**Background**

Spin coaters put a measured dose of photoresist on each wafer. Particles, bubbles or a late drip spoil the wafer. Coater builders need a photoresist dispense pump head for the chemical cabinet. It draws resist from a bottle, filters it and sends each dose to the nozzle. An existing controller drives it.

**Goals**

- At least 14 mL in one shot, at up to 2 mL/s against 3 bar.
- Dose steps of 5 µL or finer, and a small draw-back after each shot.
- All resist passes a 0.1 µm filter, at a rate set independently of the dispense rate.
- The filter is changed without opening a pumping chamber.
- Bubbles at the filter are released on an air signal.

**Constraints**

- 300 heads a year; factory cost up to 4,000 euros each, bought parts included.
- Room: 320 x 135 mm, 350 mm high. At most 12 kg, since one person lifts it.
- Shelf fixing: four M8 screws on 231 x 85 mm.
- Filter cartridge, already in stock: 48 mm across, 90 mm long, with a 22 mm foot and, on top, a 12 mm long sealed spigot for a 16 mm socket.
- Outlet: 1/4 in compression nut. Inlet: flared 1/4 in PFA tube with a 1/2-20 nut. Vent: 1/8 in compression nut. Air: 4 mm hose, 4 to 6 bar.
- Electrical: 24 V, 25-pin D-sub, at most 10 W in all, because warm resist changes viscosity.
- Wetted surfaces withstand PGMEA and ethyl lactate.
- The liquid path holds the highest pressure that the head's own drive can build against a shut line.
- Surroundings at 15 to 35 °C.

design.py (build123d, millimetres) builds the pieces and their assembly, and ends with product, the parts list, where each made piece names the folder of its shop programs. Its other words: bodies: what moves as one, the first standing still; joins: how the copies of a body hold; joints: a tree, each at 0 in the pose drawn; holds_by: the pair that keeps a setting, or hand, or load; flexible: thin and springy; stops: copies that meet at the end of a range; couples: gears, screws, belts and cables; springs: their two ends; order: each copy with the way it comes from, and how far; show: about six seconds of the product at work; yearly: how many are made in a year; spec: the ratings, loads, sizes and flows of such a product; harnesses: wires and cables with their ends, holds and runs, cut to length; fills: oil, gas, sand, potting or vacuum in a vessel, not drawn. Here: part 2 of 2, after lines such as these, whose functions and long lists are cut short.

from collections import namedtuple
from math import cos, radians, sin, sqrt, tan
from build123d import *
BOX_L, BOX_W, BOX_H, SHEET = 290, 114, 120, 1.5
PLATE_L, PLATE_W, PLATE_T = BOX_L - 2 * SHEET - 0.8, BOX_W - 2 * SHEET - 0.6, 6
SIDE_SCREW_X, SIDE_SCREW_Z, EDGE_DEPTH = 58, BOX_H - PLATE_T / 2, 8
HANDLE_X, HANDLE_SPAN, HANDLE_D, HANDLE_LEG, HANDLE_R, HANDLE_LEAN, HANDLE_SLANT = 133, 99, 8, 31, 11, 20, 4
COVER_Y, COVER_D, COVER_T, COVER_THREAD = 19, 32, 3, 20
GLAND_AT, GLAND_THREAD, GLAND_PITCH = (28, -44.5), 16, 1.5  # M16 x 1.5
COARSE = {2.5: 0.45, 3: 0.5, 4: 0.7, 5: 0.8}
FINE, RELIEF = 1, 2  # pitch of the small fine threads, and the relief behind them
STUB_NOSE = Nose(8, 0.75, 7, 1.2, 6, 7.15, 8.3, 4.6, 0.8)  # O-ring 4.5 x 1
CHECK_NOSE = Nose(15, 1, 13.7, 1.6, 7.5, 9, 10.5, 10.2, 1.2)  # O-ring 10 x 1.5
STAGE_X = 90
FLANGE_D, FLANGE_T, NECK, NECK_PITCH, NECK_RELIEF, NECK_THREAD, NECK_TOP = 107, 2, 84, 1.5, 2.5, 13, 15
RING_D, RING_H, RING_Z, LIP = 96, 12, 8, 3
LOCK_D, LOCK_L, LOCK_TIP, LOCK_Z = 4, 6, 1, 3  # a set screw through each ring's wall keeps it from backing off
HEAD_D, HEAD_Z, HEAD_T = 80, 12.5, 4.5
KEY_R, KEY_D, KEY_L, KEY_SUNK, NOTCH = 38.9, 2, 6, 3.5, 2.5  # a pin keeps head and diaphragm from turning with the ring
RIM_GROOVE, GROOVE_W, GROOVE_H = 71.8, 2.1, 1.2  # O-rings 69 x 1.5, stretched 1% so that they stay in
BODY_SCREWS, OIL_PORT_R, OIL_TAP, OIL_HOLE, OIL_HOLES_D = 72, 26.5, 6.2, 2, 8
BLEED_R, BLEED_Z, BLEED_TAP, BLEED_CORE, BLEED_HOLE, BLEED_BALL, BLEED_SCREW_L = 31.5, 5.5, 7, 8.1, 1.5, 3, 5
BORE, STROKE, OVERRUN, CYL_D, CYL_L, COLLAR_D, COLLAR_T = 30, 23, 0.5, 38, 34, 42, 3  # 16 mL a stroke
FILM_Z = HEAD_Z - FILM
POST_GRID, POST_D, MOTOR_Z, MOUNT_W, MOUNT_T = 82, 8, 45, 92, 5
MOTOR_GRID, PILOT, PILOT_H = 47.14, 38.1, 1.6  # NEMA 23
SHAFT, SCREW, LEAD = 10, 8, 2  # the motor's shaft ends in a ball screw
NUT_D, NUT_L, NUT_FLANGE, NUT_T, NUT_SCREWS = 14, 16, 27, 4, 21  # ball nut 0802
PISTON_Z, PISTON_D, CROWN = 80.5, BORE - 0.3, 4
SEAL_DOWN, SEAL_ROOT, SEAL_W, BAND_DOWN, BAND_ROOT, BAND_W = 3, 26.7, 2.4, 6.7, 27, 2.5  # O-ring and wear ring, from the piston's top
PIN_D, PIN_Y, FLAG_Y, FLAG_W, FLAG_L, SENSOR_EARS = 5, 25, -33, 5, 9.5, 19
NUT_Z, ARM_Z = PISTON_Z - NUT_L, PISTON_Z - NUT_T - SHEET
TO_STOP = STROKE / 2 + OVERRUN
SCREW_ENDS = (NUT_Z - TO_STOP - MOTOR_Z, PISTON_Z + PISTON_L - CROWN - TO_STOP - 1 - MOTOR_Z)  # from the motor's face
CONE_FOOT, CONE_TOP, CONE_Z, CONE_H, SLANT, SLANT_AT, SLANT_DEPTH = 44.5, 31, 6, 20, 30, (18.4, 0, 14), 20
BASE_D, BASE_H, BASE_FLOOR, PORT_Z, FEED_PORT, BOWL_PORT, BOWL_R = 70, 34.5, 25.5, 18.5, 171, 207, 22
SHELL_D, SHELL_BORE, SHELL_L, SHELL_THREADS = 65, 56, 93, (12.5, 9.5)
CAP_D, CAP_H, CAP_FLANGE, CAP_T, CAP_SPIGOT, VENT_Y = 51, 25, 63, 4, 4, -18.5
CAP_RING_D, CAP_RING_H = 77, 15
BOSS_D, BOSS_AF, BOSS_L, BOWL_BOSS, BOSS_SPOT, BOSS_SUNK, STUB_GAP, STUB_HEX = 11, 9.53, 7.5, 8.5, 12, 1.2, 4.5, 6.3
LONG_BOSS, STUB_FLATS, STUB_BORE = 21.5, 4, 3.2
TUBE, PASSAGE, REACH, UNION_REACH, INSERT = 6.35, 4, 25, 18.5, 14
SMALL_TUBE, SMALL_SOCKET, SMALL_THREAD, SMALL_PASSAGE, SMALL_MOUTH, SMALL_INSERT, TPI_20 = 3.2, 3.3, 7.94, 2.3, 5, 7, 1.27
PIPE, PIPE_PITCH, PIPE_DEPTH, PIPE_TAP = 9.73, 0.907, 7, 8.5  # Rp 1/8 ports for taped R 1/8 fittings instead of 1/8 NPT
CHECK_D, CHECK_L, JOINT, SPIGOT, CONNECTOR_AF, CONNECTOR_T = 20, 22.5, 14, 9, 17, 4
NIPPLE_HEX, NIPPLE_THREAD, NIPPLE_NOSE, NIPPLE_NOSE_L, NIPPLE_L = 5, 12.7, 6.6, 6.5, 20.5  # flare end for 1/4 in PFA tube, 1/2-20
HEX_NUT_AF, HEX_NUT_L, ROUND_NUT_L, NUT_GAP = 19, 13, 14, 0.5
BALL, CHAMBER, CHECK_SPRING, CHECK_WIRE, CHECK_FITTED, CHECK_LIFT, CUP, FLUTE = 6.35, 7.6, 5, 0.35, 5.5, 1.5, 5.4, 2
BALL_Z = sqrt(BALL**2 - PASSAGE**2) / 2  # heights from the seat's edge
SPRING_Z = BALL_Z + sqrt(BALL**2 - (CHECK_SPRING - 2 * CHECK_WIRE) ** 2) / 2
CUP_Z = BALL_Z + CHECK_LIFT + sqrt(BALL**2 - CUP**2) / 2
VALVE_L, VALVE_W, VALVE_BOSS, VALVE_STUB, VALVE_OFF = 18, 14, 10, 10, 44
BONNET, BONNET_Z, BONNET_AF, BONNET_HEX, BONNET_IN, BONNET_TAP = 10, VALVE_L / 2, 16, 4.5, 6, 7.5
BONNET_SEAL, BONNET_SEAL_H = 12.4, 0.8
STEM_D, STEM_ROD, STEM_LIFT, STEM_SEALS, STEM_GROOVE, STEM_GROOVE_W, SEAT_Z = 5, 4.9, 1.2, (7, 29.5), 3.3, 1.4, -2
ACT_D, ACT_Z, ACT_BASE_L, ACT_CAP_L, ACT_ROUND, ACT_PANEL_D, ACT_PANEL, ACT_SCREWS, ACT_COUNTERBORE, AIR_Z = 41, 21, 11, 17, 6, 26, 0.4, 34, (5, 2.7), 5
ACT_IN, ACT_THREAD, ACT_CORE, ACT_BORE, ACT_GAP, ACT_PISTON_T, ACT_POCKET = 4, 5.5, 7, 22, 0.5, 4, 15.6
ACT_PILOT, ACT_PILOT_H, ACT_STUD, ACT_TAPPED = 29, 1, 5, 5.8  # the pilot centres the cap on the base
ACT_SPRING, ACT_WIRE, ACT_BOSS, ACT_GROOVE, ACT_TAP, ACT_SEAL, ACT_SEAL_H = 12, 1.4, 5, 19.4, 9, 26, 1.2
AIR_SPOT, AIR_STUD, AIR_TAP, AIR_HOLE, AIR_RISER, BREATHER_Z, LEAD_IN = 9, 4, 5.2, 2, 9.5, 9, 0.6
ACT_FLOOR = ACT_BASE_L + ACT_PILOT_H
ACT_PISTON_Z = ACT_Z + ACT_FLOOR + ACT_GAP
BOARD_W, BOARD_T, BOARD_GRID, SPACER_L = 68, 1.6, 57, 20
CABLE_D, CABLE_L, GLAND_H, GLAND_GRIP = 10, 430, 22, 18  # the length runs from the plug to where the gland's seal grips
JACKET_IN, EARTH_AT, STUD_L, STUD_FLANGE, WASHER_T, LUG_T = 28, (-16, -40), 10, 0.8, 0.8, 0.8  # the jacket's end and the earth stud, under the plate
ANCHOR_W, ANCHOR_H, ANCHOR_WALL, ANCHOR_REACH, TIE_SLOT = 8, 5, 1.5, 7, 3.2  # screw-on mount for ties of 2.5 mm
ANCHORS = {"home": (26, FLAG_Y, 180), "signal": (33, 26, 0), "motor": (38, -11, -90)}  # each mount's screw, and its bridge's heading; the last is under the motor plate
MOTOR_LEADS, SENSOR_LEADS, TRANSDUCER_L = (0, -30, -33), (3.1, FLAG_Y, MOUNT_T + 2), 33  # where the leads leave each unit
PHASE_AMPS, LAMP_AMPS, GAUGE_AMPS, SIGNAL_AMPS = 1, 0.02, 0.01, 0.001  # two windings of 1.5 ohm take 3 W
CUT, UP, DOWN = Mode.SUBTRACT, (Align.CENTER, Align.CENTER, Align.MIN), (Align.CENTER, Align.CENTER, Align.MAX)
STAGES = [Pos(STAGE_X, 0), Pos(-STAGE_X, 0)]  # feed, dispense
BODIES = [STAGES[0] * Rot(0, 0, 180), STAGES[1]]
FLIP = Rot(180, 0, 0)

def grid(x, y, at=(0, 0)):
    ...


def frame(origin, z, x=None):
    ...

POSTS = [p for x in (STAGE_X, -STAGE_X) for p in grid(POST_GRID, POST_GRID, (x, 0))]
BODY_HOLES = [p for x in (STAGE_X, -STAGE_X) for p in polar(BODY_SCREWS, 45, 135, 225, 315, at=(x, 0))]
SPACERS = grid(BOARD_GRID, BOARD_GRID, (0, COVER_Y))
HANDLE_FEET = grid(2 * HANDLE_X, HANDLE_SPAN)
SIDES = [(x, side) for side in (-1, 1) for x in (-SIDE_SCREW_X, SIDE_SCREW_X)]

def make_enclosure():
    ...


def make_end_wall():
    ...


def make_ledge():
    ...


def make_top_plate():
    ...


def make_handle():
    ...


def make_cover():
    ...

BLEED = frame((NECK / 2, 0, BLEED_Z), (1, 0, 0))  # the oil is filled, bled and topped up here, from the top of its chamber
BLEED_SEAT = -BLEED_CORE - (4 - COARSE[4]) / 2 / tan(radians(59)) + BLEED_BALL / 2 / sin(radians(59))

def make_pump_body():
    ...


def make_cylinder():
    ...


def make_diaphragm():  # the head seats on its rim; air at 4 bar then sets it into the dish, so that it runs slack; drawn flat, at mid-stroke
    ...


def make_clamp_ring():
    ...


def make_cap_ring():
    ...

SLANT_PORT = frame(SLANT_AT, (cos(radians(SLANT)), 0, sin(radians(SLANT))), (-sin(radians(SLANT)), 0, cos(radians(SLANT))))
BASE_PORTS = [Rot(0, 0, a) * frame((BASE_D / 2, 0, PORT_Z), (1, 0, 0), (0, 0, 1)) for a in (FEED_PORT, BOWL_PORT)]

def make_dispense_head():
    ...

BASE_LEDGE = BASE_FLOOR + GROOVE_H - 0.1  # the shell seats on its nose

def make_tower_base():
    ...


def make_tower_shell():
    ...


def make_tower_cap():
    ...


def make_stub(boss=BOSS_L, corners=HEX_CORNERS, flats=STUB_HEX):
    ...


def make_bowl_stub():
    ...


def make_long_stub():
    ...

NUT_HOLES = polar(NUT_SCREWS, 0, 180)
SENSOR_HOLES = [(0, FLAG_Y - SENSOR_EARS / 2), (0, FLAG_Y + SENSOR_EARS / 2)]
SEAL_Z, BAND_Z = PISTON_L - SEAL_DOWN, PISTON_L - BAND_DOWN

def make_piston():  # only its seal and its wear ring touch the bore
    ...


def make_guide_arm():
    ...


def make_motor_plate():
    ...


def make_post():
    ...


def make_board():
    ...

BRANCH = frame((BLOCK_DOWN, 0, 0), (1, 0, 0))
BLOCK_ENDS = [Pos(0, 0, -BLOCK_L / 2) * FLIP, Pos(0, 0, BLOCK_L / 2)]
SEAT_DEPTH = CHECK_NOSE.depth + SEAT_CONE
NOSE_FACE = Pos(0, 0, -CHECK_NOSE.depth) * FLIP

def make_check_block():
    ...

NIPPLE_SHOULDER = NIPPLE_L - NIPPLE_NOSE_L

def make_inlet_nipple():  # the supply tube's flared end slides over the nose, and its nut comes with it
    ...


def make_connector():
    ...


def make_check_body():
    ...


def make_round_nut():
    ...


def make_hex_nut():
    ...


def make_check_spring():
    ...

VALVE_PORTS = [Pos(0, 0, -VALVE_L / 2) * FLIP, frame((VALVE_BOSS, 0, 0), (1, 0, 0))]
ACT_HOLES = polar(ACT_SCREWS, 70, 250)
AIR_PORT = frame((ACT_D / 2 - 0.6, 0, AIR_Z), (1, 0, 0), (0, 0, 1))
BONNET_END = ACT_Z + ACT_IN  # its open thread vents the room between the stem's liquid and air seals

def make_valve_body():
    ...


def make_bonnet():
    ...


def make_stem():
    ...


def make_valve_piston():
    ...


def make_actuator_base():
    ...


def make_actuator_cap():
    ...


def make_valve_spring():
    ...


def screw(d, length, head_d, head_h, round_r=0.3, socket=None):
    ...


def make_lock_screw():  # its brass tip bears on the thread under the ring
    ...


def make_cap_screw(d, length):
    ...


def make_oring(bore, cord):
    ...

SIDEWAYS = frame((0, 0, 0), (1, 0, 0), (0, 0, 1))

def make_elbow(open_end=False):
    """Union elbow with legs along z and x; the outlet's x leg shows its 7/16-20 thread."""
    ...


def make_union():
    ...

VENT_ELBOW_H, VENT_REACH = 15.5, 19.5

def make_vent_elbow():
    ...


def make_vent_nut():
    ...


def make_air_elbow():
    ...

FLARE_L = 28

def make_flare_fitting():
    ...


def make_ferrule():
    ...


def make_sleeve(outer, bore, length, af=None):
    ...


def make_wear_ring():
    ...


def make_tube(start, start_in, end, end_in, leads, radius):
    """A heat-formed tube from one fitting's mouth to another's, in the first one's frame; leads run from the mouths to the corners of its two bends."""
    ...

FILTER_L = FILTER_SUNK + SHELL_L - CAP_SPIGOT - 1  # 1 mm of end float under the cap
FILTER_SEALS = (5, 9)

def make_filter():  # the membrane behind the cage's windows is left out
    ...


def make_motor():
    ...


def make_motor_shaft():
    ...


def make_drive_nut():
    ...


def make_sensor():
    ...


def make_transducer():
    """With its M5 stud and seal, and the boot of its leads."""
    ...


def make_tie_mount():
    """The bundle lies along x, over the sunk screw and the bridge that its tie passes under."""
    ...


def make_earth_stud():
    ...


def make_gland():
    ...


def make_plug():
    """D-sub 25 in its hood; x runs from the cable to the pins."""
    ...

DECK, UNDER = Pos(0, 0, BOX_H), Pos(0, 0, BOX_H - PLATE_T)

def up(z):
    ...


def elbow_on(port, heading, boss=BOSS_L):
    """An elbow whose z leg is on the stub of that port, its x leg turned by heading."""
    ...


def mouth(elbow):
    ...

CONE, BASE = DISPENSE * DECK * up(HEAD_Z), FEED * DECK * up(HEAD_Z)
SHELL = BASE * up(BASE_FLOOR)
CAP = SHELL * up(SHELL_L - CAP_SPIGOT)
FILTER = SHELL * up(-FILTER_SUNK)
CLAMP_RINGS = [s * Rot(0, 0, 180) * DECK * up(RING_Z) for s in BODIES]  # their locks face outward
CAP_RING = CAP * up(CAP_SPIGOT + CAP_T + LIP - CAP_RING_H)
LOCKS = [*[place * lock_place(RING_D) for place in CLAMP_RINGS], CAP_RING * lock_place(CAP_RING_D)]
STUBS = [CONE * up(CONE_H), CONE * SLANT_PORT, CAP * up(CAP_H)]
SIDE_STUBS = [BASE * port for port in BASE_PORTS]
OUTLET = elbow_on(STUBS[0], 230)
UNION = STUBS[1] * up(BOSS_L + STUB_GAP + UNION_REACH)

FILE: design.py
ELBOWS = [elbow_on(SIDE_STUBS[0], 3, LONG_BOSS), elbow_on(SIDE_STUBS[1], -5, BOWL_BOSS), elbow_on(STUBS[2], 180)]
BLOCK = Pos(15, 15.5, 232.5) * Rot(0, 0, 29) * Rot(96, 0, 0) * Rot(0, 0, -99)
FLARE, NIPPLE = BLOCK * BRANCH, BLOCK * BLOCK_ENDS[0]
INLINE = Pos(5.5, -7, 258) * Rot(-5, 187, 0)
CONNECTORS = [BLOCK * BLOCK_ENDS[1], INLINE * up(CHECK_L)]
SPIGOTS = [CONNECTORS[0] * up(CONNECTOR_T), INLINE * FLIP, CONNECTORS[1] * up(CONNECTOR_T)]
SEATS = [NIPPLE * NOSE_FACE * up(-CUP_Z), *[place * up(-SEAT_DEPTH) for place in CONNECTORS]]
HEX_OUT, ROUND_OUT = NUT_GAP + HEX_NUT_L, NUT_GAP + ROUND_NUT_L
TUBES = {  # the bend at the hexagon nut is eased to three diameters, so that it does not kink
    "Feed tube": (mouth(ELBOWS[0]), INSERT, FLARE * up(FLARE_L), INSERT, (3, 3), 25),
    "Bowl tube": (mouth(ELBOWS[1]), INSERT, SPIGOTS[0] * up(HEX_OUT), HEX_OUT, (6, 23), 20),
    "Filter tube": (mouth(ELBOWS[2]), INSERT, SPIGOTS[1] * up(ROUND_OUT), ROUND_OUT, (3, 36), 40),
    "Dispense tube": (UNION * up(UNION_REACH), INSERT, SPIGOTS[2] * up(ROUND_OUT), ROUND_OUT, (22, 17), 25)}
VENT_ELBOW = CAP * Pos(0, VENT_Y, CAP_H + VENT_ELBOW_H) * Rot(0, 0, 188) * FLIP
VALVE = VENT_ELBOW * SIDEWAYS * up(VALVE_OFF)
ACTUATOR = VALVE * up(ACT_Z)
BOARD = UNDER * Pos(0, COVER_Y, -SPACER_L) * FLIP
PLUG = Pos(17, 40.7, 139.9) * Rot(0, 0, 7) * Rot(-50, 0, 0) * Rot(0, 0, -9)
GLAND, EARTH = DECK * Pos(GLAND_AT), UNDER * Pos(EARTH_AT) * FLIP
LUG_Z = STUD_FLANGE + WASHER_T


def on_drive(side, x, y, z):
    """A point of the feed (1) or dispense (-1) drive."""
    return [side * (STAGE_X - x), y, MOTOR_Z + z]


def anchor(side, name):
    x, y, heading = ANCHORS[name]
    place = Pos(*on_drive(side, x, y, 0)) * Rot(0, 0, 90 + side * (90 - heading))
    return place * (FLIP if name == "motor" else up(MOUNT_T))


TIE_MOUNTS = {(side, name): anchor(side, name) for side in (1, -1) for name in ANCHORS}

if __name__ == "__main__":
    end_wall, handle, body, cylinder, diaphragm, clamp_ring = make_end_wall(), make_handle(), make_pump_body(), make_cylinder(), make_diaphragm(), make_clamp_ring()
    stub, piston, drive_nut, arm, ledge, motor_plate, post = make_stub(), make_piston(), make_drive_nut(), make_guide_arm(), make_ledge(), make_motor_plate(), make_post()
    connector, round_nut, check_spring, ferrule, elbow = make_connector(), make_round_nut(), make_check_spring(), make_ferrule(), make_elbow()
    motor, shaft, sensor, transducer, tie_mount = make_motor(), make_motor_shaft(), make_sensor(), make_transducer(), make_tie_mount()
    m4x12, m4x10, m3x10, m3x6, m2x16 = make_cap_screw(4, 12), make_cap_screw(4, 10), make_cap_screw(3, 10), make_cap_screw(3, 6), make_cap_screw(2.5, 16)
    button, pan, board_screw = screw(4, 12, 7.6, 2.2, 1.9, 2.5), screw(3, 8, 5.6, 2.4, 1.6), make_cap_screw(4, 8)
    pin, ball, spacer, wear_ring = Cylinder(PIN_D / 2, 45, align=UP), Sphere(BALL / 2), make_sleeve(7, 4, SPACER_L, 7), make_wear_ring()
    bleed_screw, bleed_ball, key_pin = Cylinder(2, BLEED_SCREW_L, align=DOWN), Sphere(BLEED_BALL / 2), Cylinder(KEY_D / 2, KEY_L, align=UP)
    lock_screw = make_lock_screw()
    rim_seal, shell_seal, collar_seal, piston_seal = make_oring(69, 1.5), make_oring(58, 1.5), make_oring(39, 1.5), make_oring(26.5, 2)
    filter_seal, stem_seal, joint_seal, port_seal = make_oring(13.5, 1.5), make_oring(3.3, 1), make_oring(10, 1.5), make_oring(4.5, 1)
    assembly = Compound(children=[
        Location() * make_enclosure(),  # Enclosure-1
        *[Rot(0, 0, a) * frame((BOX_L / 2 - SHEET, 0, SHEET), (1, 0, 0), (0, 1, 0)) * end_wall for a in (0, 180)],  # End wall
        *[Rot(0, 0, a) * UNDER * Pos(BOX_L / 2 - SHEET, 0) * ledge for a in (0, 180)],  # Ledge
        UNDER * make_top_plate(),  # Top plate-1
        *[frame((x, side * BOX_W / 2, SIDE_SCREW_Z), (0, side, 0)) * pan for x, side in SIDES],  # Side screw
        *[Rot(0, 0, a) * Pos(HANDLE_X, 0, BOX_H) * handle for a in (0, 180)],  # Handle
        *[UNDER * Pos(at) * FLIP * m4x12 for at in HANDLE_FEET],  # Handle screw
        DECK * Pos(0, COVER_Y) * make_cover(),  # Cover-1
        GLAND * make_gland(),  # Cable gland-1
        EARTH * make_earth_stud(),  # Earth stud-1
        *[EARTH * up(z) * make_sleeve(9, 4.3, WASHER_T) for z in (STUD_FLANGE, LUG_Z + LUG_T)],  # Earth washer
        EARTH * up(LUG_Z + LUG_T + WASHER_T) * make_sleeve(7, 4, 5, 7),  # Earth nut-1
        PLUG * make_plug(),  # Plug-1
        *[s * DECK * body for s in BODIES],  # Pump body
        *[UNDER * Pos(at) * FLIP * m4x12 for at in BODY_HOLES],  # Body screw
        *[s * DECK * cylinder for s in STAGES],  # Cylinder
        *[s * DECK * up(COLLAR_T - 0.6) * collar_seal for s in STAGES],  # Cylinder seal
        *[s * DECK * Pos(OIL_PORT_R, 0) * FLIP * transducer for s in BODIES],  # Pressure transducer
        *[s * DECK * BLEED * up(BLEED_SEAT) * bleed_ball for s in BODIES],  # Bleed ball
        *[s * DECK * BLEED * up(BLEED_SEAT + BLEED_BALL / 2 + BLEED_SCREW_L) * bleed_screw for s in BODIES],  # Bleed plug
        *[s * DECK * Pos(-KEY_R, 0, FILM_Z - KEY_SUNK) * key_pin for s in BODIES],  # Key pin
        *[s * DECK * up(FILM_Z - GROOVE_H / 2) * rim_seal for s in STAGES],  # Oil seal
        *[s * DECK * up(FILM_Z) * diaphragm for s in BODIES],  # Diaphragm
        *[s * DECK * up(HEAD_Z + GROOVE_H / 2) * rim_seal for s in STAGES],  # Head seal
        *[place * clamp_ring for place in CLAMP_RINGS],  # Clamp ring
        CONE * make_dispense_head(),  # Dispense head-1
        BASE * make_tower_base(),  # Tower base-1
        SHELL * make_tower_shell(),  # Tower shell-1
        *[SHELL * up(z) * shell_seal for z in (GROOVE_H / 2, SHELL_L - GROOVE_H / 2)],  # Shell seal
        FILTER * make_filter(),  # Filter cartridge-1
        *[FILTER * up(FILTER_L + z) * filter_seal for z in FILTER_SEALS],  # Filter seal
        CAP * make_tower_cap(),  # Tower cap-1
        CAP_RING * make_cap_ring(),  # Cap ring-1
        *[place * lock_screw for place in LOCKS],  # Lock screw
        *[place * stub for place in STUBS],  # Stub
        SIDE_STUBS[0] * make_long_stub(),  # Long stub-1
        SIDE_STUBS[1] * make_bowl_stub(),  # Bowl stub-1
        *[place * up(STUB_NOSE.gland / 2 - STUB_NOSE.depth - BOSS_SUNK) * port_seal for place in STUBS + SIDE_STUBS],  # Port seal
        *[s * up(PISTON_Z) * piston for s in STAGES],  # Piston
        *[s * up(PISTON_Z + SEAL_Z) * piston_seal for s in STAGES],  # Piston seal
        *[s * up(PISTON_Z + BAND_Z - BAND_W / 2) * wear_ring for s in STAGES],  # Wear ring
        *[s * up(ARM_Z) * arm for s in STAGES],  # Guide arm
        *[s * up(NUT_Z) * drive_nut for s in STAGES],  # Drive nut
        *[s * Pos(*at, ARM_Z) * FLIP * m3x10 for s in STAGES for at in NUT_HOLES],  # Nut screw
        *[s * up(MOTOR_Z) * motor for s in STAGES],  # Motor
        *[s * up(MOTOR_Z) * shaft for s in STAGES],  # Motor shaft
        *[s * up(MOTOR_Z) * motor_plate for s in STAGES],  # Motor plate
        *[s * Pos(*at, MOTOR_Z - 5) * FLIP * m4x10 for s in STAGES for at in grid(MOTOR_GRID, MOTOR_GRID)],  # Motor screw
        *[s * Pos(0, PIN_Y, MOTOR_Z) * pin for s in STAGES],  # Guide pin
        *[s * Pos(0, FLAG_Y, MOTOR_Z + MOUNT_T) * sensor for s in STAGES],  # Home sensor
        *[s * Pos(*at, MOTOR_Z + MOUNT_T + 2.5) * m3x6 for s in STAGES for at in SENSOR_HOLES],  # Sensor screw
        *[place * tie_mount for place in TIE_MOUNTS.values()],  # Tie mount
        *[place * up(ANCHOR_WALL) * m3x6 for place in TIE_MOUNTS.values()],  # Mount screw
        *[Pos(*at, MOTOR_Z + MOUNT_T) * post for at in POSTS],  # Post
        *[Pos(*at, MOTOR_Z) * FLIP * m4x12 for at in POSTS],  # Post screw
        *[DECK * Pos(at) * button for at in POSTS + SPACERS],  # Deck screw
        *[UNDER * Pos(*at, -SPACER_L) * spacer for at in SPACERS],  # Spacer
        BOARD * make_board(),  # Board-1
        *[BOARD * Pos(*at, BOARD_T) * board_screw for at in grid(BOARD_GRID, BOARD_GRID)],  # Board screw
        OUTLET * make_elbow(open_end=True),  # Outlet elbow-1
        *[place * elbow for place in ELBOWS],  # Elbow
        UNION * make_union(),  # Union-1
        BLOCK * make_check_block(),  # Check block-1
        NIPPLE * make_inlet_nipple(),  # Inlet nipple-1
        FLARE * make_flare_fitting(),  # Flare fitting-1
        INLINE * make_check_body(),  # Check body-1
        *[place * connector for place in CONNECTORS],  # Connector
        *[place * up(CHECK_NOSE.gland / 2 - CHECK_NOSE.depth) * joint_seal for place in [NIPPLE, *CONNECTORS]],  # Joint seal
        *[place * up(BALL_Z) * ball for place in SEATS],  # Ball
        *[place * up(SPRING_Z) * check_spring for place in SEATS],  # Check spring
        *[place * up(SPIGOT) * ferrule for place in SPIGOTS],  # Ferrule
        SPIGOTS[0] * up(NUT_GAP) * make_hex_nut(),  # Hex nut-1
        *[place * up(NUT_GAP) * round_nut for place in SPIGOTS[1:]],  # Round nut
        TUBES["Feed tube"][0] * make_tube(*TUBES["Feed tube"]),  # Feed tube-1
        TUBES["Bowl tube"][0] * make_tube(*TUBES["Bowl tube"]),  # Bowl tube-1
        TUBES["Filter tube"][0] * make_tube(*TUBES["Filter tube"]),  # Filter tube-1
        TUBES["Dispense tube"][0] * make_tube(*TUBES["Dispense tube"]),  # Dispense tube-1
        VENT_ELBOW * make_vent_elbow(),  # Vent elbow-1
        VALVE * up(9 - VALVE_OFF) * make_sleeve(SMALL_TUBE, SMALL_PASSAGE, VALVE_OFF - VALVE_L / 2 - 12),  # Port connector-1
        VALVE * VALVE_PORTS[0] * up(RELIEF) * make_vent_nut(),  # Vent nut-1
        VALVE * make_valve_body(),  # Valve body-1
        VALVE * up(BONNET_Z - BONNET_SEAL_H / 2) * make_oring(10.5, 1),  # Bonnet seal-1
        VALVE * up(BONNET_Z) * make_bonnet(),  # Bonnet-1
        ACTUATOR * up(-2.5) * make_sleeve(17, JOINT, 2.5, 17),  # Lock nut-1
        VALVE * make_stem(),  # Stem-1
        *[VALVE * up(z) * stem_seal for z in STEM_SEALS],  # Stem seal
        VALVE * up(ACT_PISTON_Z) * make_valve_piston(),  # Valve piston-1
        VALVE * up(ACT_PISTON_Z + ACT_PISTON_T / 2) * make_oring(19, 1.5),  # Air seal-1
        ACTUATOR * up(ACT_FLOOR + ACT_SEAL_H / 2) * make_oring(23, 1.5),  # Actuator seal-1
        VALVE * up(ACT_PISTON_Z + ACT_PISTON_T) * make_valve_spring(),  # Valve spring-1
        ACTUATOR * make_actuator_base(),  # Actuator base-1
        ACTUATOR * up(ACT_BASE_L) * make_actuator_cap(),  # Actuator cap-1
        *[ACTUATOR * Pos(*at, ACT_COUNTERBORE[1]) * FLIP * m2x16 for at in ACT_HOLES],  # Actuator screw
        ACTUATOR * AIR_PORT * make_air_elbow(),  # Air elbow-1
    ])


def copies(name, count, first=1):
    return [f"{name}-{i}" for i in range(first, first + count)]


def point(place, z=0):
    return list((place * up(z)).position)


def way(place, sign=1):
    return list(Plane(place).z_dir * sign)


def put(names, side=(0, 0, 1), travel=30):
    return {"put": [names] if isinstance(names, str) else names, "from": list(side), "travel": travel}


def thread(male, d, pitch, z0, z1, at=Location()):
    return {"male": male, "d": d, "pitch": pitch, "from": point(at, z0), "to": point(at, z1)}


def male_nose(nose, at=Location()):
    return thread(True, nose.d, nose.pitch, -nose.thread_end, -nose.relief, at)


def female_nose(nose, at):
    return thread(False, nose.d, nose.pitch, -nose.tap, 0, at)


def port_threads(*ports):
    return [female_nose(STUB_NOSE, port * up(-BOSS_SUNK)) for port in ports]


def made(name, material, finish, **more):
    return {name: {"folder": name.lower().replace(" ", "_"), "material": material, "finish": finish, **more}}


def bought(name, what, material, finish, grams, **more):
    return {name: {"bought": what, "material": material, "finish": finish, "grams": grams, **more}}


SS304, SS316, ALU, WHITE, STEEL, BELOW = "stainless steel 304", "stainless steel 316L", "aluminium 6061-T6", "white plastic", "stainless steel", (0, 0, -1)
NAMES = ("feed", "dispense")
BALLS = ("inlet ball", "bowl ball", "line ball")
TURNS, TRAVEL = 360 * STROKE / 2 / LEAD, [-TO_STOP, TO_STOP]
STEPPER = "stepper motor NEMA 23 x 41, 0.9 deg, 24 V 3 W 0.22 N m, with ball screw 8 x 2 in preloaded bearings for 800 N both ways, and four leads"

STALL_BAR = 8  # what a motor reaches against a shut line, should the controller miss the transducer's limit
STUB_COPIES = [*copies("Stub", 3), "Long stub-1", "Bowl stub-1"]
CABLE_LOOP = [[-52, 46, 142], [-72, 52, 208], [-30, 16, 268], [12, -74, 203]]
PHASES = {"A+": "black", "A-": "green", "B+": "red", "B-": "blue"}
RAIL_AMPS = LAMP_AMPS + GAUGE_AMPS + SIGNAL_AMPS
CORES = [  # in the order of J1's pins: net, pin of the D-sub, colour, amps; pins n and n + 13 are a twisted pair, and earth lies between phases and signals
    ("M2_A+", 3, "grey", PHASE_AMPS), ("M2_A-", 16, "pink", PHASE_AMPS), ("M2_B+", 4, "blue", PHASE_AMPS), ("M2_B-", 17, "red", PHASE_AMPS),
    ("HOME2", 10, "white-green", SIGNAL_AMPS), ("PRESSURE2", 12, "white-yellow", SIGNAL_AMPS), ("+5V", 23, "brown-green", RAIL_AMPS), ("GND", 25, "yellow-brown", RAIL_AMPS),
    ("GND", 24, "red-blue", RAIL_AMPS), ("+5V", 22, "violet", RAIL_AMPS), ("PRESSURE1", 11, "grey-pink", SIGNAL_AMPS), ("HOME1", 9, "black", SIGNAL_AMPS),
    ("M1_B-", 15, "yellow", PHASE_AMPS), ("M1_B+", 2, "green", PHASE_AMPS), ("M1_A-", 14, "brown", PHASE_AMPS), ("M1_A+", 1, "white", PHASE_AMPS)]
EARTH_CORES = [("EARTH", 7, "green-yellow", 0), ("EARTH", 13, "clear", 0)]  # a core and the screen's drain wire, each sleeved, share the lug's crimp


def control_cable():
    """It comes with its plug on and is threaded down through the gland, which takes the pull."""
    cores = list(enumerate(CORES + EARTH_CORES, 1))
    return {
        "name": "Control cable", "after": "Plug-1",
        "ends": {
            "P1": {"on": "Plug-1", "drawn": "Plug-1", "by": "D-sub 25", "at": point(PLUG), "out": way(PLUG * SIDEWAYS, -1), "row": list(Plane(PLUG).y_dir)},
            "jacket": {"by": "strip", "at": point(GLAND, -PLATE_T - JACKET_IN), "along": list(BELOW)},
            "J1": {"board": "Board-1", "ref": "J1", "fitted_in_place": True},
            "lug": {"on": "Earth stud-1", "by": "ring M4", "at": point(EARTH, LUG_Z), "out": [1, 0, 0], "row": list(BELOW), "fitted_in_place": True}},
        "holds": {"gland": {"by": "Cable gland-1", "at": point(GLAND, GLAND_GRIP), "along": list(BELOW)}},
        "runs": [
            ["P1", CABLE_L, *CABLE_LOOP, "gland", GLAND_GRIP + PLATE_T + JACKET_IN, "jacket"],
            {"via": ["jacket", 110, [27, -43, 64], [14, -25, 45], [1, -7, 62], "J1"], "cover": "braid"},
            ["jacket", 80, [18, -44, 72], [6, -41, 100], "lug"]],
        "cables": [{"kind": "18x0.34 screened cable, cores in pairs, grey PVC", "d": CABLE_D, "from": "P1", "to": "jacket",
                    "cores": [[net, str(pin), str(k), colour, amps] for k, (net, pin, colour, amps) in cores]}],
        "wires": [[net, f"jacket.{k}", "lug.1" if net == "EARTH" else f"J1.{k}", f"0.34 mm2 {colour}", amps] for k, (net, _, colour, amps) in cores]}


def leads(unit, at, out, row, pitch):
    return {"on": unit, "by": "lead", "at": at, "out": list(out), "row": row, "pitch": pitch}


def header(ref):
    return {"board": "Board-1", "ref": ref, "keyed": f"marked {ref}; once tied, its leads don't reach the other drive's socket"}


def tie(side, name, bundle):
    bridge, copy = TIE_MOUNTS[side, name] * Pos(ANCHOR_REACH, 0, ANCHOR_H), list(TIE_MOUNTS).index((side, name)) + 1
    return {"tie": f"Tie mount-{copy}", "at": point(bridge, bundle / 2), "along": way(bridge * SIDEWAYS)}


def pin_to_pin(unit, ref, size, wires):
    return [[net, f"{unit}.{k}", f"{ref}.{k}", f"{size} {colour}", amps] for k, (net, colour, amps) in enumerate(wires, 1)]


def motor_harness(i, side):  # it runs under the motor plate, apart from the signals
    ref = f"J{i + 1}"
    return {
        "name": f"{NAMES[i - 1].title()} motor", "after": "Board screw-1",
        "ends": {"motor": leads(f"Motor-{i}", on_drive(side, *MOTOR_LEADS), (0, -1, 0), [side, 0, 0], 1.6), ref: header(ref)},
        "holds": {"tie": tie(side, "motor", 4.3)},
        "runs": [{"via": ["motor", 70, on_drive(side, 13, -42, -26), on_drive(side, 34, -34, -12), "tie", 80, on_drive(side, 54, 6, -4), ref], "cover": "braid"}],
        "wires": pin_to_pin("motor", ref, "AWG22", [(f"M{i}_{phase}", colour, PHASE_AMPS) for phase, colour in PHASES.items()])}


def sensor_harness(i, side):  # it is tied on top of the motor plate, out of the way of screw, nut, arm and flag
    home, gauge = f"J{i + 3}", f"J{i + 5}"
    return {
        "name": f"{NAMES[i - 1].title()} sensors", "after": "Board screw-1",
        "ends": {
            "sensor": leads(f"Home sensor-{i}", on_drive(side, *SENSOR_LEADS), (-side, 0, 0), [0, 1, 0], 1.3), home: header(home),
            "transducer": leads(f"Pressure transducer-{i}", point(BODIES[i - 1] * DECK * Pos(OIL_PORT_R, 0), -TRANSDUCER_L), BELOW, [side, 0, 0], 1.1), gauge: header(gauge)},
        "holds": {"home tie": tie(side, "home", 2.3), "signal tie": tie(side, "signal", 3.1)},
        "runs": [
            ["sensor", 17, "home tie"],
            {"via": ["home tie", 85, on_drive(side, 35, -20, 11), on_drive(side, 27, 14, 11), "signal tie", 55, home], "cover": "twisted"},
            {"via": ["transducer", 52, on_drive(side, 27, 14, 22), "signal tie", 55, gauge], "cover": "twisted"}],
        "wires": [  # collector, anode, cathode and emitter; output, supply and return
            *pin_to_pin("sensor", home, "AWG26", [(f"HOME{i}", "white", SIGNAL_AMPS), (f"LAMP{i}", "red", LAMP_AMPS), ("GND", "black", LAMP_AMPS), ("GND", "green", SIGNAL_AMPS)]),
            *pin_to_pin("transducer", gauge, "AWG26", [(f"PRESSURE{i}", "yellow", SIGNAL_AMPS), ("+5V", "red", GAUGE_AMPS), ("GND", "black", GAUGE_AMPS)])]}


def drive_steps(i):
    """The nut goes from its transfer sleeve onto the greased screw; its screws take thread locker, and are tightened with the nut run up."""
    return [
        {"group": f"piston {i}", "steps": [put(f"Piston-{i}"), put(f"Wear ring-{i}"), put(f"Piston seal-{i}")]},
        {"group": f"nut {i}", "steps": [put(f"Drive nut-{i}"), put(f"Guide arm-{i}", BELOW)]},
        {"group": f"drive {i}", "steps": [
            put([f"Motor-{i}", f"Motor shaft-{i}"]), put(f"Motor plate-{i}", travel=60),
            put(copies("Motor screw", 4, 4 * i - 3), BELOW, 50), put(f"Guide pin-{i}"), put(f"Home sensor-{i}"), put(copies("Sensor screw", 2, 2 * i - 1)),
            *[step for name in ("Tie mount", "Mount screw") for step in (put(copies(name, 2, 3 * i - 2)), put(f"{name}-{3 * i}", BELOW, 50))],
            put(f"@nut {i}", travel=50), put(f"@piston {i}"), put(copies("Nut screw", 2, 2 * i - 1), BELOW, 11)]},
        put(f"@drive {i}", BELOW, 70)]


def sealed(name, seal, place):
    """A screwed end gets its O-ring on the nose, and then goes in."""
    return [{"group": f"{name} sealed", "steps": [put(name), put(seal, way(place, -1), 10)]}, put(f"@{name} sealed", way(place), 15)]


def check_steps(i):
    return [put(f"Ball-{i}", way(SEATS[i - 1])), put(f"Check spring-{i}", way(SEATS[i - 1])), *sealed(f"Connector-{i - 1}", f"Joint seal-{i}", SEATS[i - 1])]


product = {
    "name": "Two-stage photoresist dispense pump head",
    "yearly": 300,
    "pieces": {
        **made("Enclosure", SS304, "brushed stainless steel"), **made("End wall", SS304, "brushed stainless steel"), **made("Ledge", SS304, STEEL),
        **made("Top plate", SS304, STEEL, threads=[thread(False, COVER_THREAD, FINE, 0, PLATE_T, Pos(0, COVER_Y))]),
        **made("Handle", SS304, STEEL), **made("Cover", SS304, STEEL, threads=[thread(True, COVER_THREAD, FINE, -PLATE_T, -RELIEF)]),
        **made("Pump body", SS316, "polished stainless steel", threads=[thread(True, NECK, NECK_PITCH, FLANGE_T + NECK_RELIEF, NECK_THREAD)]),
        **made("Cylinder", SS316, STEEL), **made("Diaphragm", "PTFE", WHITE, flexible=True),
        **made("Clamp ring", ALU, "black anodised", threads=[thread(False, NECK, NECK_PITCH, 0, RING_H - LIP - NECK_RELIEF)]),
        **made("Cap ring", ALU, "black anodised", threads=[thread(False, SHELL_D, FINE, 0, CAP_RING_H - LIP - RELIEF)]),
        **made("Dispense head", SS316, "polished stainless steel", threads=port_threads(up(CONE_H), SLANT_PORT)),
        **made("Tower cap", SS316, "polished stainless steel", threads=port_threads(up(CAP_H))),
        **made("Tower base", SS316, "polished stainless steel", threads=[thread(False, SHELL_D, FINE, BASE_LEDGE + RELIEF, BASE_H), *port_threads(*BASE_PORTS)]),
        **made("Tower shell", SS316, "polished stainless steel", threads=[thread(True, SHELL_D, FINE, GROOVE_H, SHELL_THREADS[0]), thread(True, SHELL_D, FINE, SHELL_L - SHELL_THREADS[1], SHELL_L)]),
        **{k: v for name in ("Stub", "Long stub", "Bowl stub") for k, v in made(name, SS316, STEEL, threads=[male_nose(STUB_NOSE, up(-BOSS_SUNK))]).items()},
        **made("Piston", "stainless steel 303", STEEL), **made("Guide arm", "brass C260", "brass"),
        **made("Motor plate", ALU, "aluminium"), **made("Board", "FR4", "green plastic"),
        **made("Post", "stainless steel 303", STEEL),  # stainless keeps the motors' heat from the pump bodies
        **made("Check block", "PTFE", WHITE, threads=[female_nose(CHECK_NOSE, end) for end in BLOCK_ENDS]),
        **made("Inlet nipple", "PFA", WHITE, threads=[male_nose(CHECK_NOSE), thread(True, NIPPLE_THREAD, TPI_20, NIPPLE_HEX + RELIEF, NIPPLE_SHOULDER)]),
        **made("Connector", "PFA", WHITE, threads=[male_nose(CHECK_NOSE), thread(True, JOINT, FINE, RELIEF, SPIGOT, up(CONNECTOR_T))]),
        **made("Check body", "PFA", WHITE, threads=[thread(True, JOINT, FINE, -SPIGOT, -RELIEF), female_nose(CHECK_NOSE, up(CHECK_L))]),
        **made("Round nut", "PVDF", WHITE, threads=[thread(False, JOINT, FINE, 0, SPIGOT)]),
        **made("Hex nut", SS316, STEEL, threads=[thread(False, JOINT, FINE, 0, SPIGOT)]),
        **made("Check spring", SS304, STEEL), **made("Valve spring", SS304, STEEL),
        **made("Valve body", SS316, STEEL, threads=[
            thread(False, BONNET, FINE, BONNET_Z - BONNET_TAP, BONNET_Z), *[thread(True, SMALL_THREAD, TPI_20, RELIEF, VALVE_STUB, port) for port in VALVE_PORTS]]),
        **made("Bonnet", SS316, STEEL, threads=[thread(True, BONNET, FINE, -BONNET_IN, -RELIEF), thread(True, JOINT, FINE, BONNET_HEX + RELIEF, BONNET_END - BONNET_Z)]),
        **made("Stem", "PEEK", "#c8b896 plastic", threads=[thread(True, 3, 0.5, 1, ACT_STUD, up(ACT_PISTON_Z))]),
        **made("Valve piston", "acetal (POM)", WHITE, threads=[thread(False, 3, 0.5, 0, ACT_STUD)]),
        **made("Actuator base", ALU, "aluminium", threads=[thread(False, JOINT, FINE, 0, ACT_THREAD)]), **made("Actuator cap", ALU, "aluminium"),
        **{name: {"bought": size, "material": SS304, "finish": STEEL} for name, size in {
            "Side screw": "ISO7045 M3x8", "Handle screw": "ISO4762 M4x12", "Body screw": "ISO4762 M4x12", "Post screw": "ISO4762 M4x12",
            "Motor screw": "ISO4762 M4x10", "Nut screw": "ISO4762 M3x10", "Sensor screw": "ISO4762 M3x6", "Board screw": "ISO4762 M4x8",
            "Actuator screw": "ISO4762 M2.5x16", "Deck screw": "ISO7380 M4x12", "Bleed plug": "ISO4026 M4x5", "Bleed ball": "BALL 3", "Guide pin": "ISO2338 5x45",
            "Mount screw": "ISO4762 M3x6", "Earth washer": "ISO7089 M4", "Earth nut": "ISO10511 M4"}.items()},
        **{name: {"bought": f"ORING {size}", "material": f"rubber {compound}", "finish": "black rubber"} for name, size, compound in [
            ("Cylinder seal", "39x1.5", "FKM"), ("Oil seal", "69x1.5", "FKM"), ("Piston seal", "26.5x2", "FKM"), ("Air seal", "19x1.5", "NBR"),
            ("Head seal", "69x1.5", "FFKM"), ("Shell seal", "58x1.5", "FFKM"), ("Filter seal", "13.5x1.5", "FFKM"), ("Stem seal", "3.3x1", "FFKM"), ("Bonnet seal", "10.5x1", "FFKM"),
            ("Joint seal", "10x1.5", "FFKM"), ("Port seal", "4.5x1", "FFKM"), ("Actuator seal", "23x1.5", "NBR")]},
        **{name: {"bought": "PFA tube 1/4 in x 4 mm bore, cut to length and heat formed", "material": "PFA", "finish": "clear", "flexible": True} for name in TUBES},
        **bought("Motor", STEPPER, "steel", "black paint", 440), **bought("Motor shaft", STEPPER, "steel", "steel", 40, threads=[thread(True, SCREW, LEAD, *SCREW_ENDS)]),
        **bought("Drive nut", "flanged ball screw nut 8 x 2, preloaded, 2.2 kN", "bearing steel 100Cr6", "steel", 25, threads=[thread(False, SCREW, LEAD, 0, NUT_L)]),
        **bought("Wear ring", "split piston wear ring 30 x 27 x 2.5", "PTFE", "#6b5a45 plastic", 1, flexible=True),
        **bought("Key pin", "spring pin ISO 8752 2 x 6", SS304, STEEL, 0.1),
        **bought("Lock screw", "set screw M4 x 6 with brass tip", SS304, STEEL, 0.4, threads=[thread(True, LOCK_D, COARSE[4], LOCK_TIP - LOCK_L, 0)]),
        **bought("Home sensor", "slotted optical switch with leads, 5 V 0.1 W", "PC", "black plastic", 3),
        **bought("Pressure transducer", "pressure transducer 10 bar, M5 with seal and leads, 5 V 0.05 W", SS316, STEEL, 16, threads=[thread(True, 5, 0.8, -5, 0)]),
        **bought("Spacer", "hexagon spacer M4 x 20, tapped through", SS304, STEEL, 5, threads=[thread(False, 4, 0.7, 0, SPACER_L)]),
        **bought("Cable gland", "cable gland M16 x 1.5 for cable of 5 to 10 mm", "PA6", "black plastic", 9, threads=[thread(True, GLAND_THREAD, GLAND_PITCH, -8, 0)]),
        **bought("Tie mount", "cable tie anchor 14 x 8 x 5 for an M3 screw", "PA6", WHITE, 0.5),
        **bought("Earth stud", "weld stud ISO 13918 PT M4 x 10", SS304, STEEL, 1, threads=[thread(True, 4, 0.7, STUD_FLANGE, STUD_L)]),
        **bought("Plug", "D-sub 25 plug with die-cast hood", "zinc", "#c9bd92 paint", 70),
        **bought("Filter cartridge", "filter cartridge 48 x 90, PTFE membrane 0.1 um", "PFA", WHITE, 70),
        **bought("Outlet elbow", "compression union elbow 1/4 in, one nut with ferrules", SS316, STEEL, 36),
        **bought("Elbow", "compression union elbow 1/4 in with nuts and ferrules", SS316, STEEL, 46),
        **bought("Union", "compression union 1/4 in with nuts and ferrules", SS316, STEEL, 32),
        **bought("Vent elbow", "compression male elbow 1/8 in x R 1/8", SS316, STEEL, 26, threads=[thread(True, PIPE, PIPE_PITCH, 9, VENT_ELBOW_H + PIPE_DEPTH)]),
        **bought("Port connector", "compression port connector 1/8 in", SS316, STEEL, 1),
        **bought("Vent nut", "compression nut 1/8 in with ferrules", SS316, STEEL, 6, threads=[thread(False, SMALL_THREAD, TPI_20, 0, VALVE_STUB - RELIEF + 0.5)]),
        **bought("Flare fitting", "flare connector 1/4 in x R 1/8 with nut", "PFA", "#e4e8f4 plastic", 14, threads=[thread(True, PIPE, PIPE_PITCH, -PIPE_DEPTH, 0)]),
        **bought("Air elbow", "push-in elbow 4 mm x M5 with seal", "brass C360", "nickel", 12, threads=[thread(True, 5, 0.8, -AIR_STUD, 0)]),
        **bought("Ferrule", "ferrule 1/4 in", "ETFE", WHITE, 0.2), **bought("Ball", "PTFE ball 1/4 in", "PTFE", WHITE, 0.3),
        **bought("Lock nut", "panel nut M14 x 1", SS304, STEEL, 2, threads=[thread(False, JOINT, FINE, 0, 2.5)])},
    "bodies": {
        "frame": ["Enclosure-1"],
        **{f"{n} screw": [f"Motor shaft-{i}"] for i, n in enumerate(NAMES, 1)},
        **{f"{n} piston": [f"Piston-{i}", f"Piston seal-{i}", f"Wear ring-{i}", f"Guide arm-{i}", f"Drive nut-{i}", *copies("Nut screw", 2, 2 * i - 1)] for i, n in enumerate(NAMES, 1)},
        **{n: [f"Ball-{i}"] for i, n in enumerate(BALLS, 1)},
        "vent stem": ["Stem-1", *copies("Stem seal", 2), "Valve piston-1", "Air seal-1"]},
    "joins": [
        *[[wall, "Enclosure-1", "weld"] for wall in copies("End wall", 2)],
        *[[f"Ledge-{i}", f"End wall-{i}", "weld"] for i in (1, 2)],
        ["Earth stud-1", "Top plate-1", "weld"],  # by capacitor discharge, which leaves the top face unmarked
        *[[f"Key pin-{i}", f"Pump body-{i}", "press"] for i in (1, 2)],
        *[[f"Guide pin-{i}", f"Motor plate-{i}", "press"] for i in (1, 2)],
        *[[fitting, tube, "crimp"] for fitting, tube in [
            ("Outlet elbow-1", "Stub-1"), ("Union-1", "Stub-2"), ("Elbow-1", "Long stub-1"), ("Elbow-2", "Bowl stub-1"), ("Elbow-3", "Stub-3"),
            ("Elbow-1", "Feed tube-1"), ("Flare fitting-1", "Feed tube-1"), ("Elbow-2", "Bowl tube-1"), ("Ferrule-1", "Bowl tube-1"),
            ("Elbow-3", "Filter tube-1"), ("Ferrule-2", "Filter tube-1"), ("Union-1", "Dispense tube-1"), ("Ferrule-3", "Dispense tube-1"),
            ("Vent elbow-1", "Port connector-1"), ("Vent nut-1", "Port connector-1")]]],
    "joints": [
        *[{"name": f"{n} motor", "type": "hinge", "on": "frame", "moves": f"{n} screw", "at": point(s, MOTOR_Z), "axis": list(BELOW), "range": [360 * z / LEAD for z in TRAVEL]} for n, s in zip(NAMES, STAGES)],
        *[{"name": f"{n} stroke", "type": "slide", "on": "frame", "moves": f"{n} piston", "at": point(s, PISTON_Z), "axis": [0, 0, 1], "range": TRAVEL} for n, s in zip(NAMES, STAGES)],
        *[{"name": f"{n} lift", "type": "slide", "on": "frame", "moves": n, "at": point(s, BALL_Z), "axis": way(s), "range": [0, CHECK_LIFT], "holds_by": "load"} for n, s in zip(BALLS, SEATS)],
        {"name": "vent", "type": "slide", "on": "frame", "moves": "vent stem", "at": point(VALVE), "axis": way(VALVE), "range": [0, STEM_LIFT], "holds_by": "load"}],  # pilot air opens it
    "couples": [{"follows": f"{n} stroke", "drive": f"{n} motor", "ratio": LEAD / 360, "between": [f"Drive nut-{i}", f"Motor shaft-{i}"]} for i, n in enumerate(NAMES, 1)],
    "stops": [
        *[{"joint": f"{n} stroke", "at": TRAVEL[0], "between": [f"Drive nut-{i}", f"Motor shaft-{i}"]} for i, n in enumerate(NAMES, 1)],
        *[{"joint": f"{n} stroke", "at": TRAVEL[1], "between": [f"Piston-{i}", f"Pump body-{i}"]} for i, n in enumerate(NAMES, 1)],
        *[{"joint": f"{n} lift", "at": 0, "between": [f"Ball-{i}", seat]} for i, (n, seat) in enumerate(zip(BALLS, ["Inlet nipple-1", "Check block-1", "Check body-1"]), 1)],
        *[{"joint": f"{n} lift", "at": CHECK_LIFT, "between": [f"Ball-{i}", cup]} for i, (n, cup) in enumerate(zip(BALLS, ["Check block-1", *copies("Connector", 2)]), 1)],
        {"joint": "vent", "at": 0, "between": ["Stem-1", "Valve body-1"]}, {"joint": "vent", "at": STEM_LIFT, "between": ["Valve piston-1", "Actuator cap-1"]}],
    "springs": [
        *[{"copy": f"Check spring-{i}", "from": [n, point(s, SPRING_Z)], "to": ["frame", point(s, SPRING_Z + CHECK_FITTED)]} for i, (n, s) in enumerate(zip(BALLS, SEATS), 1)],
        {"copy": "Valve spring-1", "from": ["vent stem", point(VALVE, ACT_PISTON_Z + ACT_PISTON_T)], "to": ["frame", point(ACTUATOR, ACT_BASE_L + ACT_POCKET)]}],
    "harnesses": [control_cable(), *[harness(i, side) for i, side in ((1, 1), (2, -1)) for harness in (motor_harness, sensor_harness)]],
    "fills": [{"in": f"Pump body-{i}", "of": "mineral oil", "litres": 0.019} for i in (1, 2)],
    "order": [  # threaded pieces are screwed along their moves, and tubes are flexed into their fittings
        *[{"group": f"end {i}", "steps": [put(f"End wall-{i}"), put(f"Ledge-{i}", (side, 0, 0))]} for i, side in ((1, -1), (2, 1))],
        put("Enclosure-1"), put("@end 1", (1, 0, 0)), put("@end 2", (-1, 0, 0)),
        *[{"group": group, "steps": [put(head), put(seal, BELOW)]} for group, head, seal in [
            ("tower base", "Tower base-1", "Head seal-1"), ("cone", "Dispense head-1", "Head seal-2"), ("shell", "Tower shell-1", "Shell seal-1")]],
        {"group": "filter", "steps": [put("Filter cartridge-1"), put(copies("Filter seal", 2))]},
        {"group": "cap", "steps": [put("Tower cap-1"), put("@filter", BELOW)]},
        {"group": "check block", "steps": [
            put("Check block-1"), put("Check spring-1", way(NIPPLE)), put("Ball-1", way(NIPPLE)), *sealed("Inlet nipple-1", "Joint seal-1", NIPPLE), *check_steps(2),
            put("Ferrule-1", way(BLOCK)), put("Hex nut-1", way(BLOCK)), put("Flare fitting-1", way(FLARE)), put("Bowl tube-1", way(BLOCK)), put("Feed tube-1", way(FLARE))]},
        {"group": "line valve", "steps": [
            put("Check body-1"), *check_steps(3), *[put(name, way(s)) for i, s in enumerate(SPIGOTS[1:], 1) for name in (f"Ferrule-{i + 1}", f"Round nut-{i}")],
            put("Dispense tube-1", way(INLINE))]},
        # the stem's air seal and the piston's seal take PFPE grease
        {"group": "stem", "steps": [put("Stem-1"), put(copies("Stem seal", 2), way(VALVE), 30), put("Valve piston-1", way(VALVE)), put("Air seal-1", way(VALVE))]},
        {"group": "vent valve", "steps": [
            put("Valve body-1"), *[put(name, way(VALVE), 45) for name in ("Bonnet seal-1", "Bonnet-1", "Lock nut-1", "Actuator base-1", "@stem", "Actuator seal-1", "Valve spring-1", "Actuator cap-1")],
            put(copies("Actuator screw", 2), way(VALVE, -1)), put("Air elbow-1", way(ACTUATOR * AIR_PORT)), put("Port connector-1", way(VALVE, -1)), put("Vent nut-1", way(VALVE, -1))]},
        {"group": "works", "steps": [
            put("Top plate-1"), put("Earth stud-1", BELOW), put(["Cover-1", "Cable gland-1"]),
            put(copies("Cylinder", 2), travel=45), put(copies("Cylinder seal", 2)), put(copies("Pump body", 2)), put(copies("Key pin", 2)),
            put([*copies("Body screw", 8), *copies("Pressure transducer", 2)], BELOW, 45),
            put([*copies("Post", 8), *copies("Spacer", 4)], BELOW), put(copies("Deck screw", 12)),
            *drive_steps(1), *drive_steps(2), put(copies("Post screw", 8), BELOW), put("Board-1", BELOW, 95), put(copies("Board screw", 4), BELOW),  # the posts are tightened with the pistons run up, which centres the drives
            # the rings' threads and lips, which stay dry of resist, take PFPE grease
            put(copies("Oil seal", 2)), put(copies("Diaphragm", 2)), put("@cone"), put("@tower base"), put(copies("Clamp ring", 2), travel=45),
            put("Lock screw-1", (1, 0, 0), 15), put("Lock screw-2", (-1, 0, 0), 15),  # tightened to 0.5 N m once the rings are tight
            # each oil chamber is evacuated and filled with degassed oil through its bleed port, then shut
            *[put(f"{name}-{i}", way(s * BLEED), 15) for i, s in enumerate(BODIES, 1) for name in ("Bleed ball", "Bleed plug")],
            # thread locker on shell and stubs keeps them from galling, and from backing out with the cap ring or an elbow
            put(copies("Handle", 2)), put(copies("Handle screw", 4), BELOW), put("@shell"), put("Shell seal-2"), put("@cap", travel=110), put("Cap ring-1"), put("Lock screw-3", (1, 0, 0), 15),
            put("Vent elbow-1"),  # it swings over the cap's middle, so it goes in before the stub there
            *[step for name, seal, place in zip(STUB_COPIES, copies("Port seal", 5), STUBS + SIDE_STUBS) for step in sealed(name, seal, place)],
            put("Outlet elbow-1"), put("Union-1", way(UNION)), *[put(f"Elbow-{i}", way(e, -1)) for i, e in enumerate(ELBOWS, 1)],
            put("@line valve", way(UNION), 15), {"put": ["@check block"], "path": [[2, 1, INSERT + 1], [0, 70, 0]]}, put("Filter tube-1", (-1, 0, 1), 20), put("@vent valve", way(VALVE), 20),
            put("Earth washer-1", BELOW), put("Plug-1", (0, 1, 1)), put("Earth washer-2", BELOW), put("Earth nut-1", BELOW)]},  # the works are wired and tried before they go into the box
        put("@works", travel=125), put(copies("Side screw", 2), (0, -1, 0)), put(copies("Side screw", 2, 3), (0, 1, 0))],
    "show": [
        {"move": {"inlet ball lift": CHECK_LIFT}, "seconds": 0.2},
        {"move": {"dispense motor": 0.9 * TURNS, "feed motor": -TURNS}, "seconds": 1.5, "steady": True},
        {"move": {"dispense motor": 0.88 * TURNS, "inlet ball lift": 0}, "seconds": 0.3},
        {"move": {"bowl ball lift": CHECK_LIFT, "line ball lift": CHECK_LIFT}, "seconds": 0.2},
        {"move": {"feed motor": 0.88 * TURNS, "dispense motor": -TURNS}, "seconds": 3, "steady": True},
        {"move": {"line ball lift": 0, "vent": STEM_LIFT}, "seconds": 0.2},
        {"move": {"feed motor": TURNS}, "seconds": 0.4, "steady": True},
        {"move": {"vent": 0, "bowl ball lift": 0}, "seconds": 0.2}],
    "spec": {
        "size": [BOX_L, None, 315], "volts": 24, "watts": 6, "bar": 3.6, "range_c": [15, 35], "rpm": 85, "meets": ["photoresist", "PGMEA"],
        "wetted": [copy for count, names in {
            1: ["Dispense head", "Tower base", "Tower shell", "Tower cap", "Filter cartridge", "Long stub", "Bowl stub", "Outlet elbow", "Union", "Flare fitting", "Inlet nipple", "Check block", "Check body",
                "Vent elbow", "Port connector", "Valve body", "Bonnet", "Bonnet seal", "Stem", "Stem seal", *TUBES],
            2: ["Diaphragm", "Head seal", "Shell seal", "Filter seal", "Connector"], 3: ["Elbow", "Ball", "Check spring", "Joint seal", "Ferrule", "Stub"], 5: ["Port seal"]}.items()
            for name in names for copy in copies(name, count)],
        "mates": [  # the outlet's stop valve sits at the nozzle; supply, fuse and motor drivers are in the controller
            ["Outlet elbow-1", "compression 1/4 in", point(OUTLET * SIDEWAYS, 19), way(OUTLET * SIDEWAYS)],
            ["Inlet nipple-1", "flare 1/4 in", point(NIPPLE, NIPPLE_L), way(NIPPLE)],
            ["Valve body-1", "compression 1/8 in", point(VALVE * VALVE_PORTS[1], VALVE_STUB), way(VALVE * VALVE_PORTS[1])],
            ["Air elbow-1", "push-in 4"], ["Motor plate-1", "NEMA 23 mount"], ["Motor plate-2", "NEMA 23 mount"], ["Plug-1", "D-sub 25"],
            ["Tower cap-1", "Rp 1/8", point(CAP * Pos(0, VENT_Y), CAP_H), [0, 0, 1]], ["Enclosure-1", "floor holes 231 x 85"]],
        "work": [{"drive": f"{n} motor", "by": "motor", "out": f"{n} stroke", "travel": STROKE, "newtons": 255, "rated": 200} for n in NAMES],  # the motors' torque at 85 rpm
        "loads": [*[{"in": name, "bar": STALL_BAR} for name in ("Tower shell-1", "Dispense head-1", "Check block-1")], *[{"on": name, "newtons": 100, "way": [0, 0, 1]} for name in copies("Handle", 2)]],
        "flows": [
            {"of": "photoresist", "bar": 3.6, "in": point(NIPPLE, NIPPLE_L - 2), "out": point(OUTLET * SIDEWAYS, 16),
             "open": {f"{n} lift": CHECK_LIFT for n in BALLS}, "shut": {f"{n} lift": 0 for n in BALLS}},
            {"of": "photoresist", "bar": 3.6, "in": point(CAP * Pos(0, VENT_Y), 5), "out": point(VALVE * VALVE_PORTS[1], VALVE_STUB - 2), "open": {"vent": STEM_LIFT}, "shut": {"vent": 0}},
            {"of": "air", "bar": 6, "in": point(ACTUATOR * AIR_PORT, 8), "out": point(ACTUATOR * Pos(0, ACT_BORE / 3), ACT_FLOOR + STEM_LIFT), "open": {"vent": STEM_LIFT}}]},
}
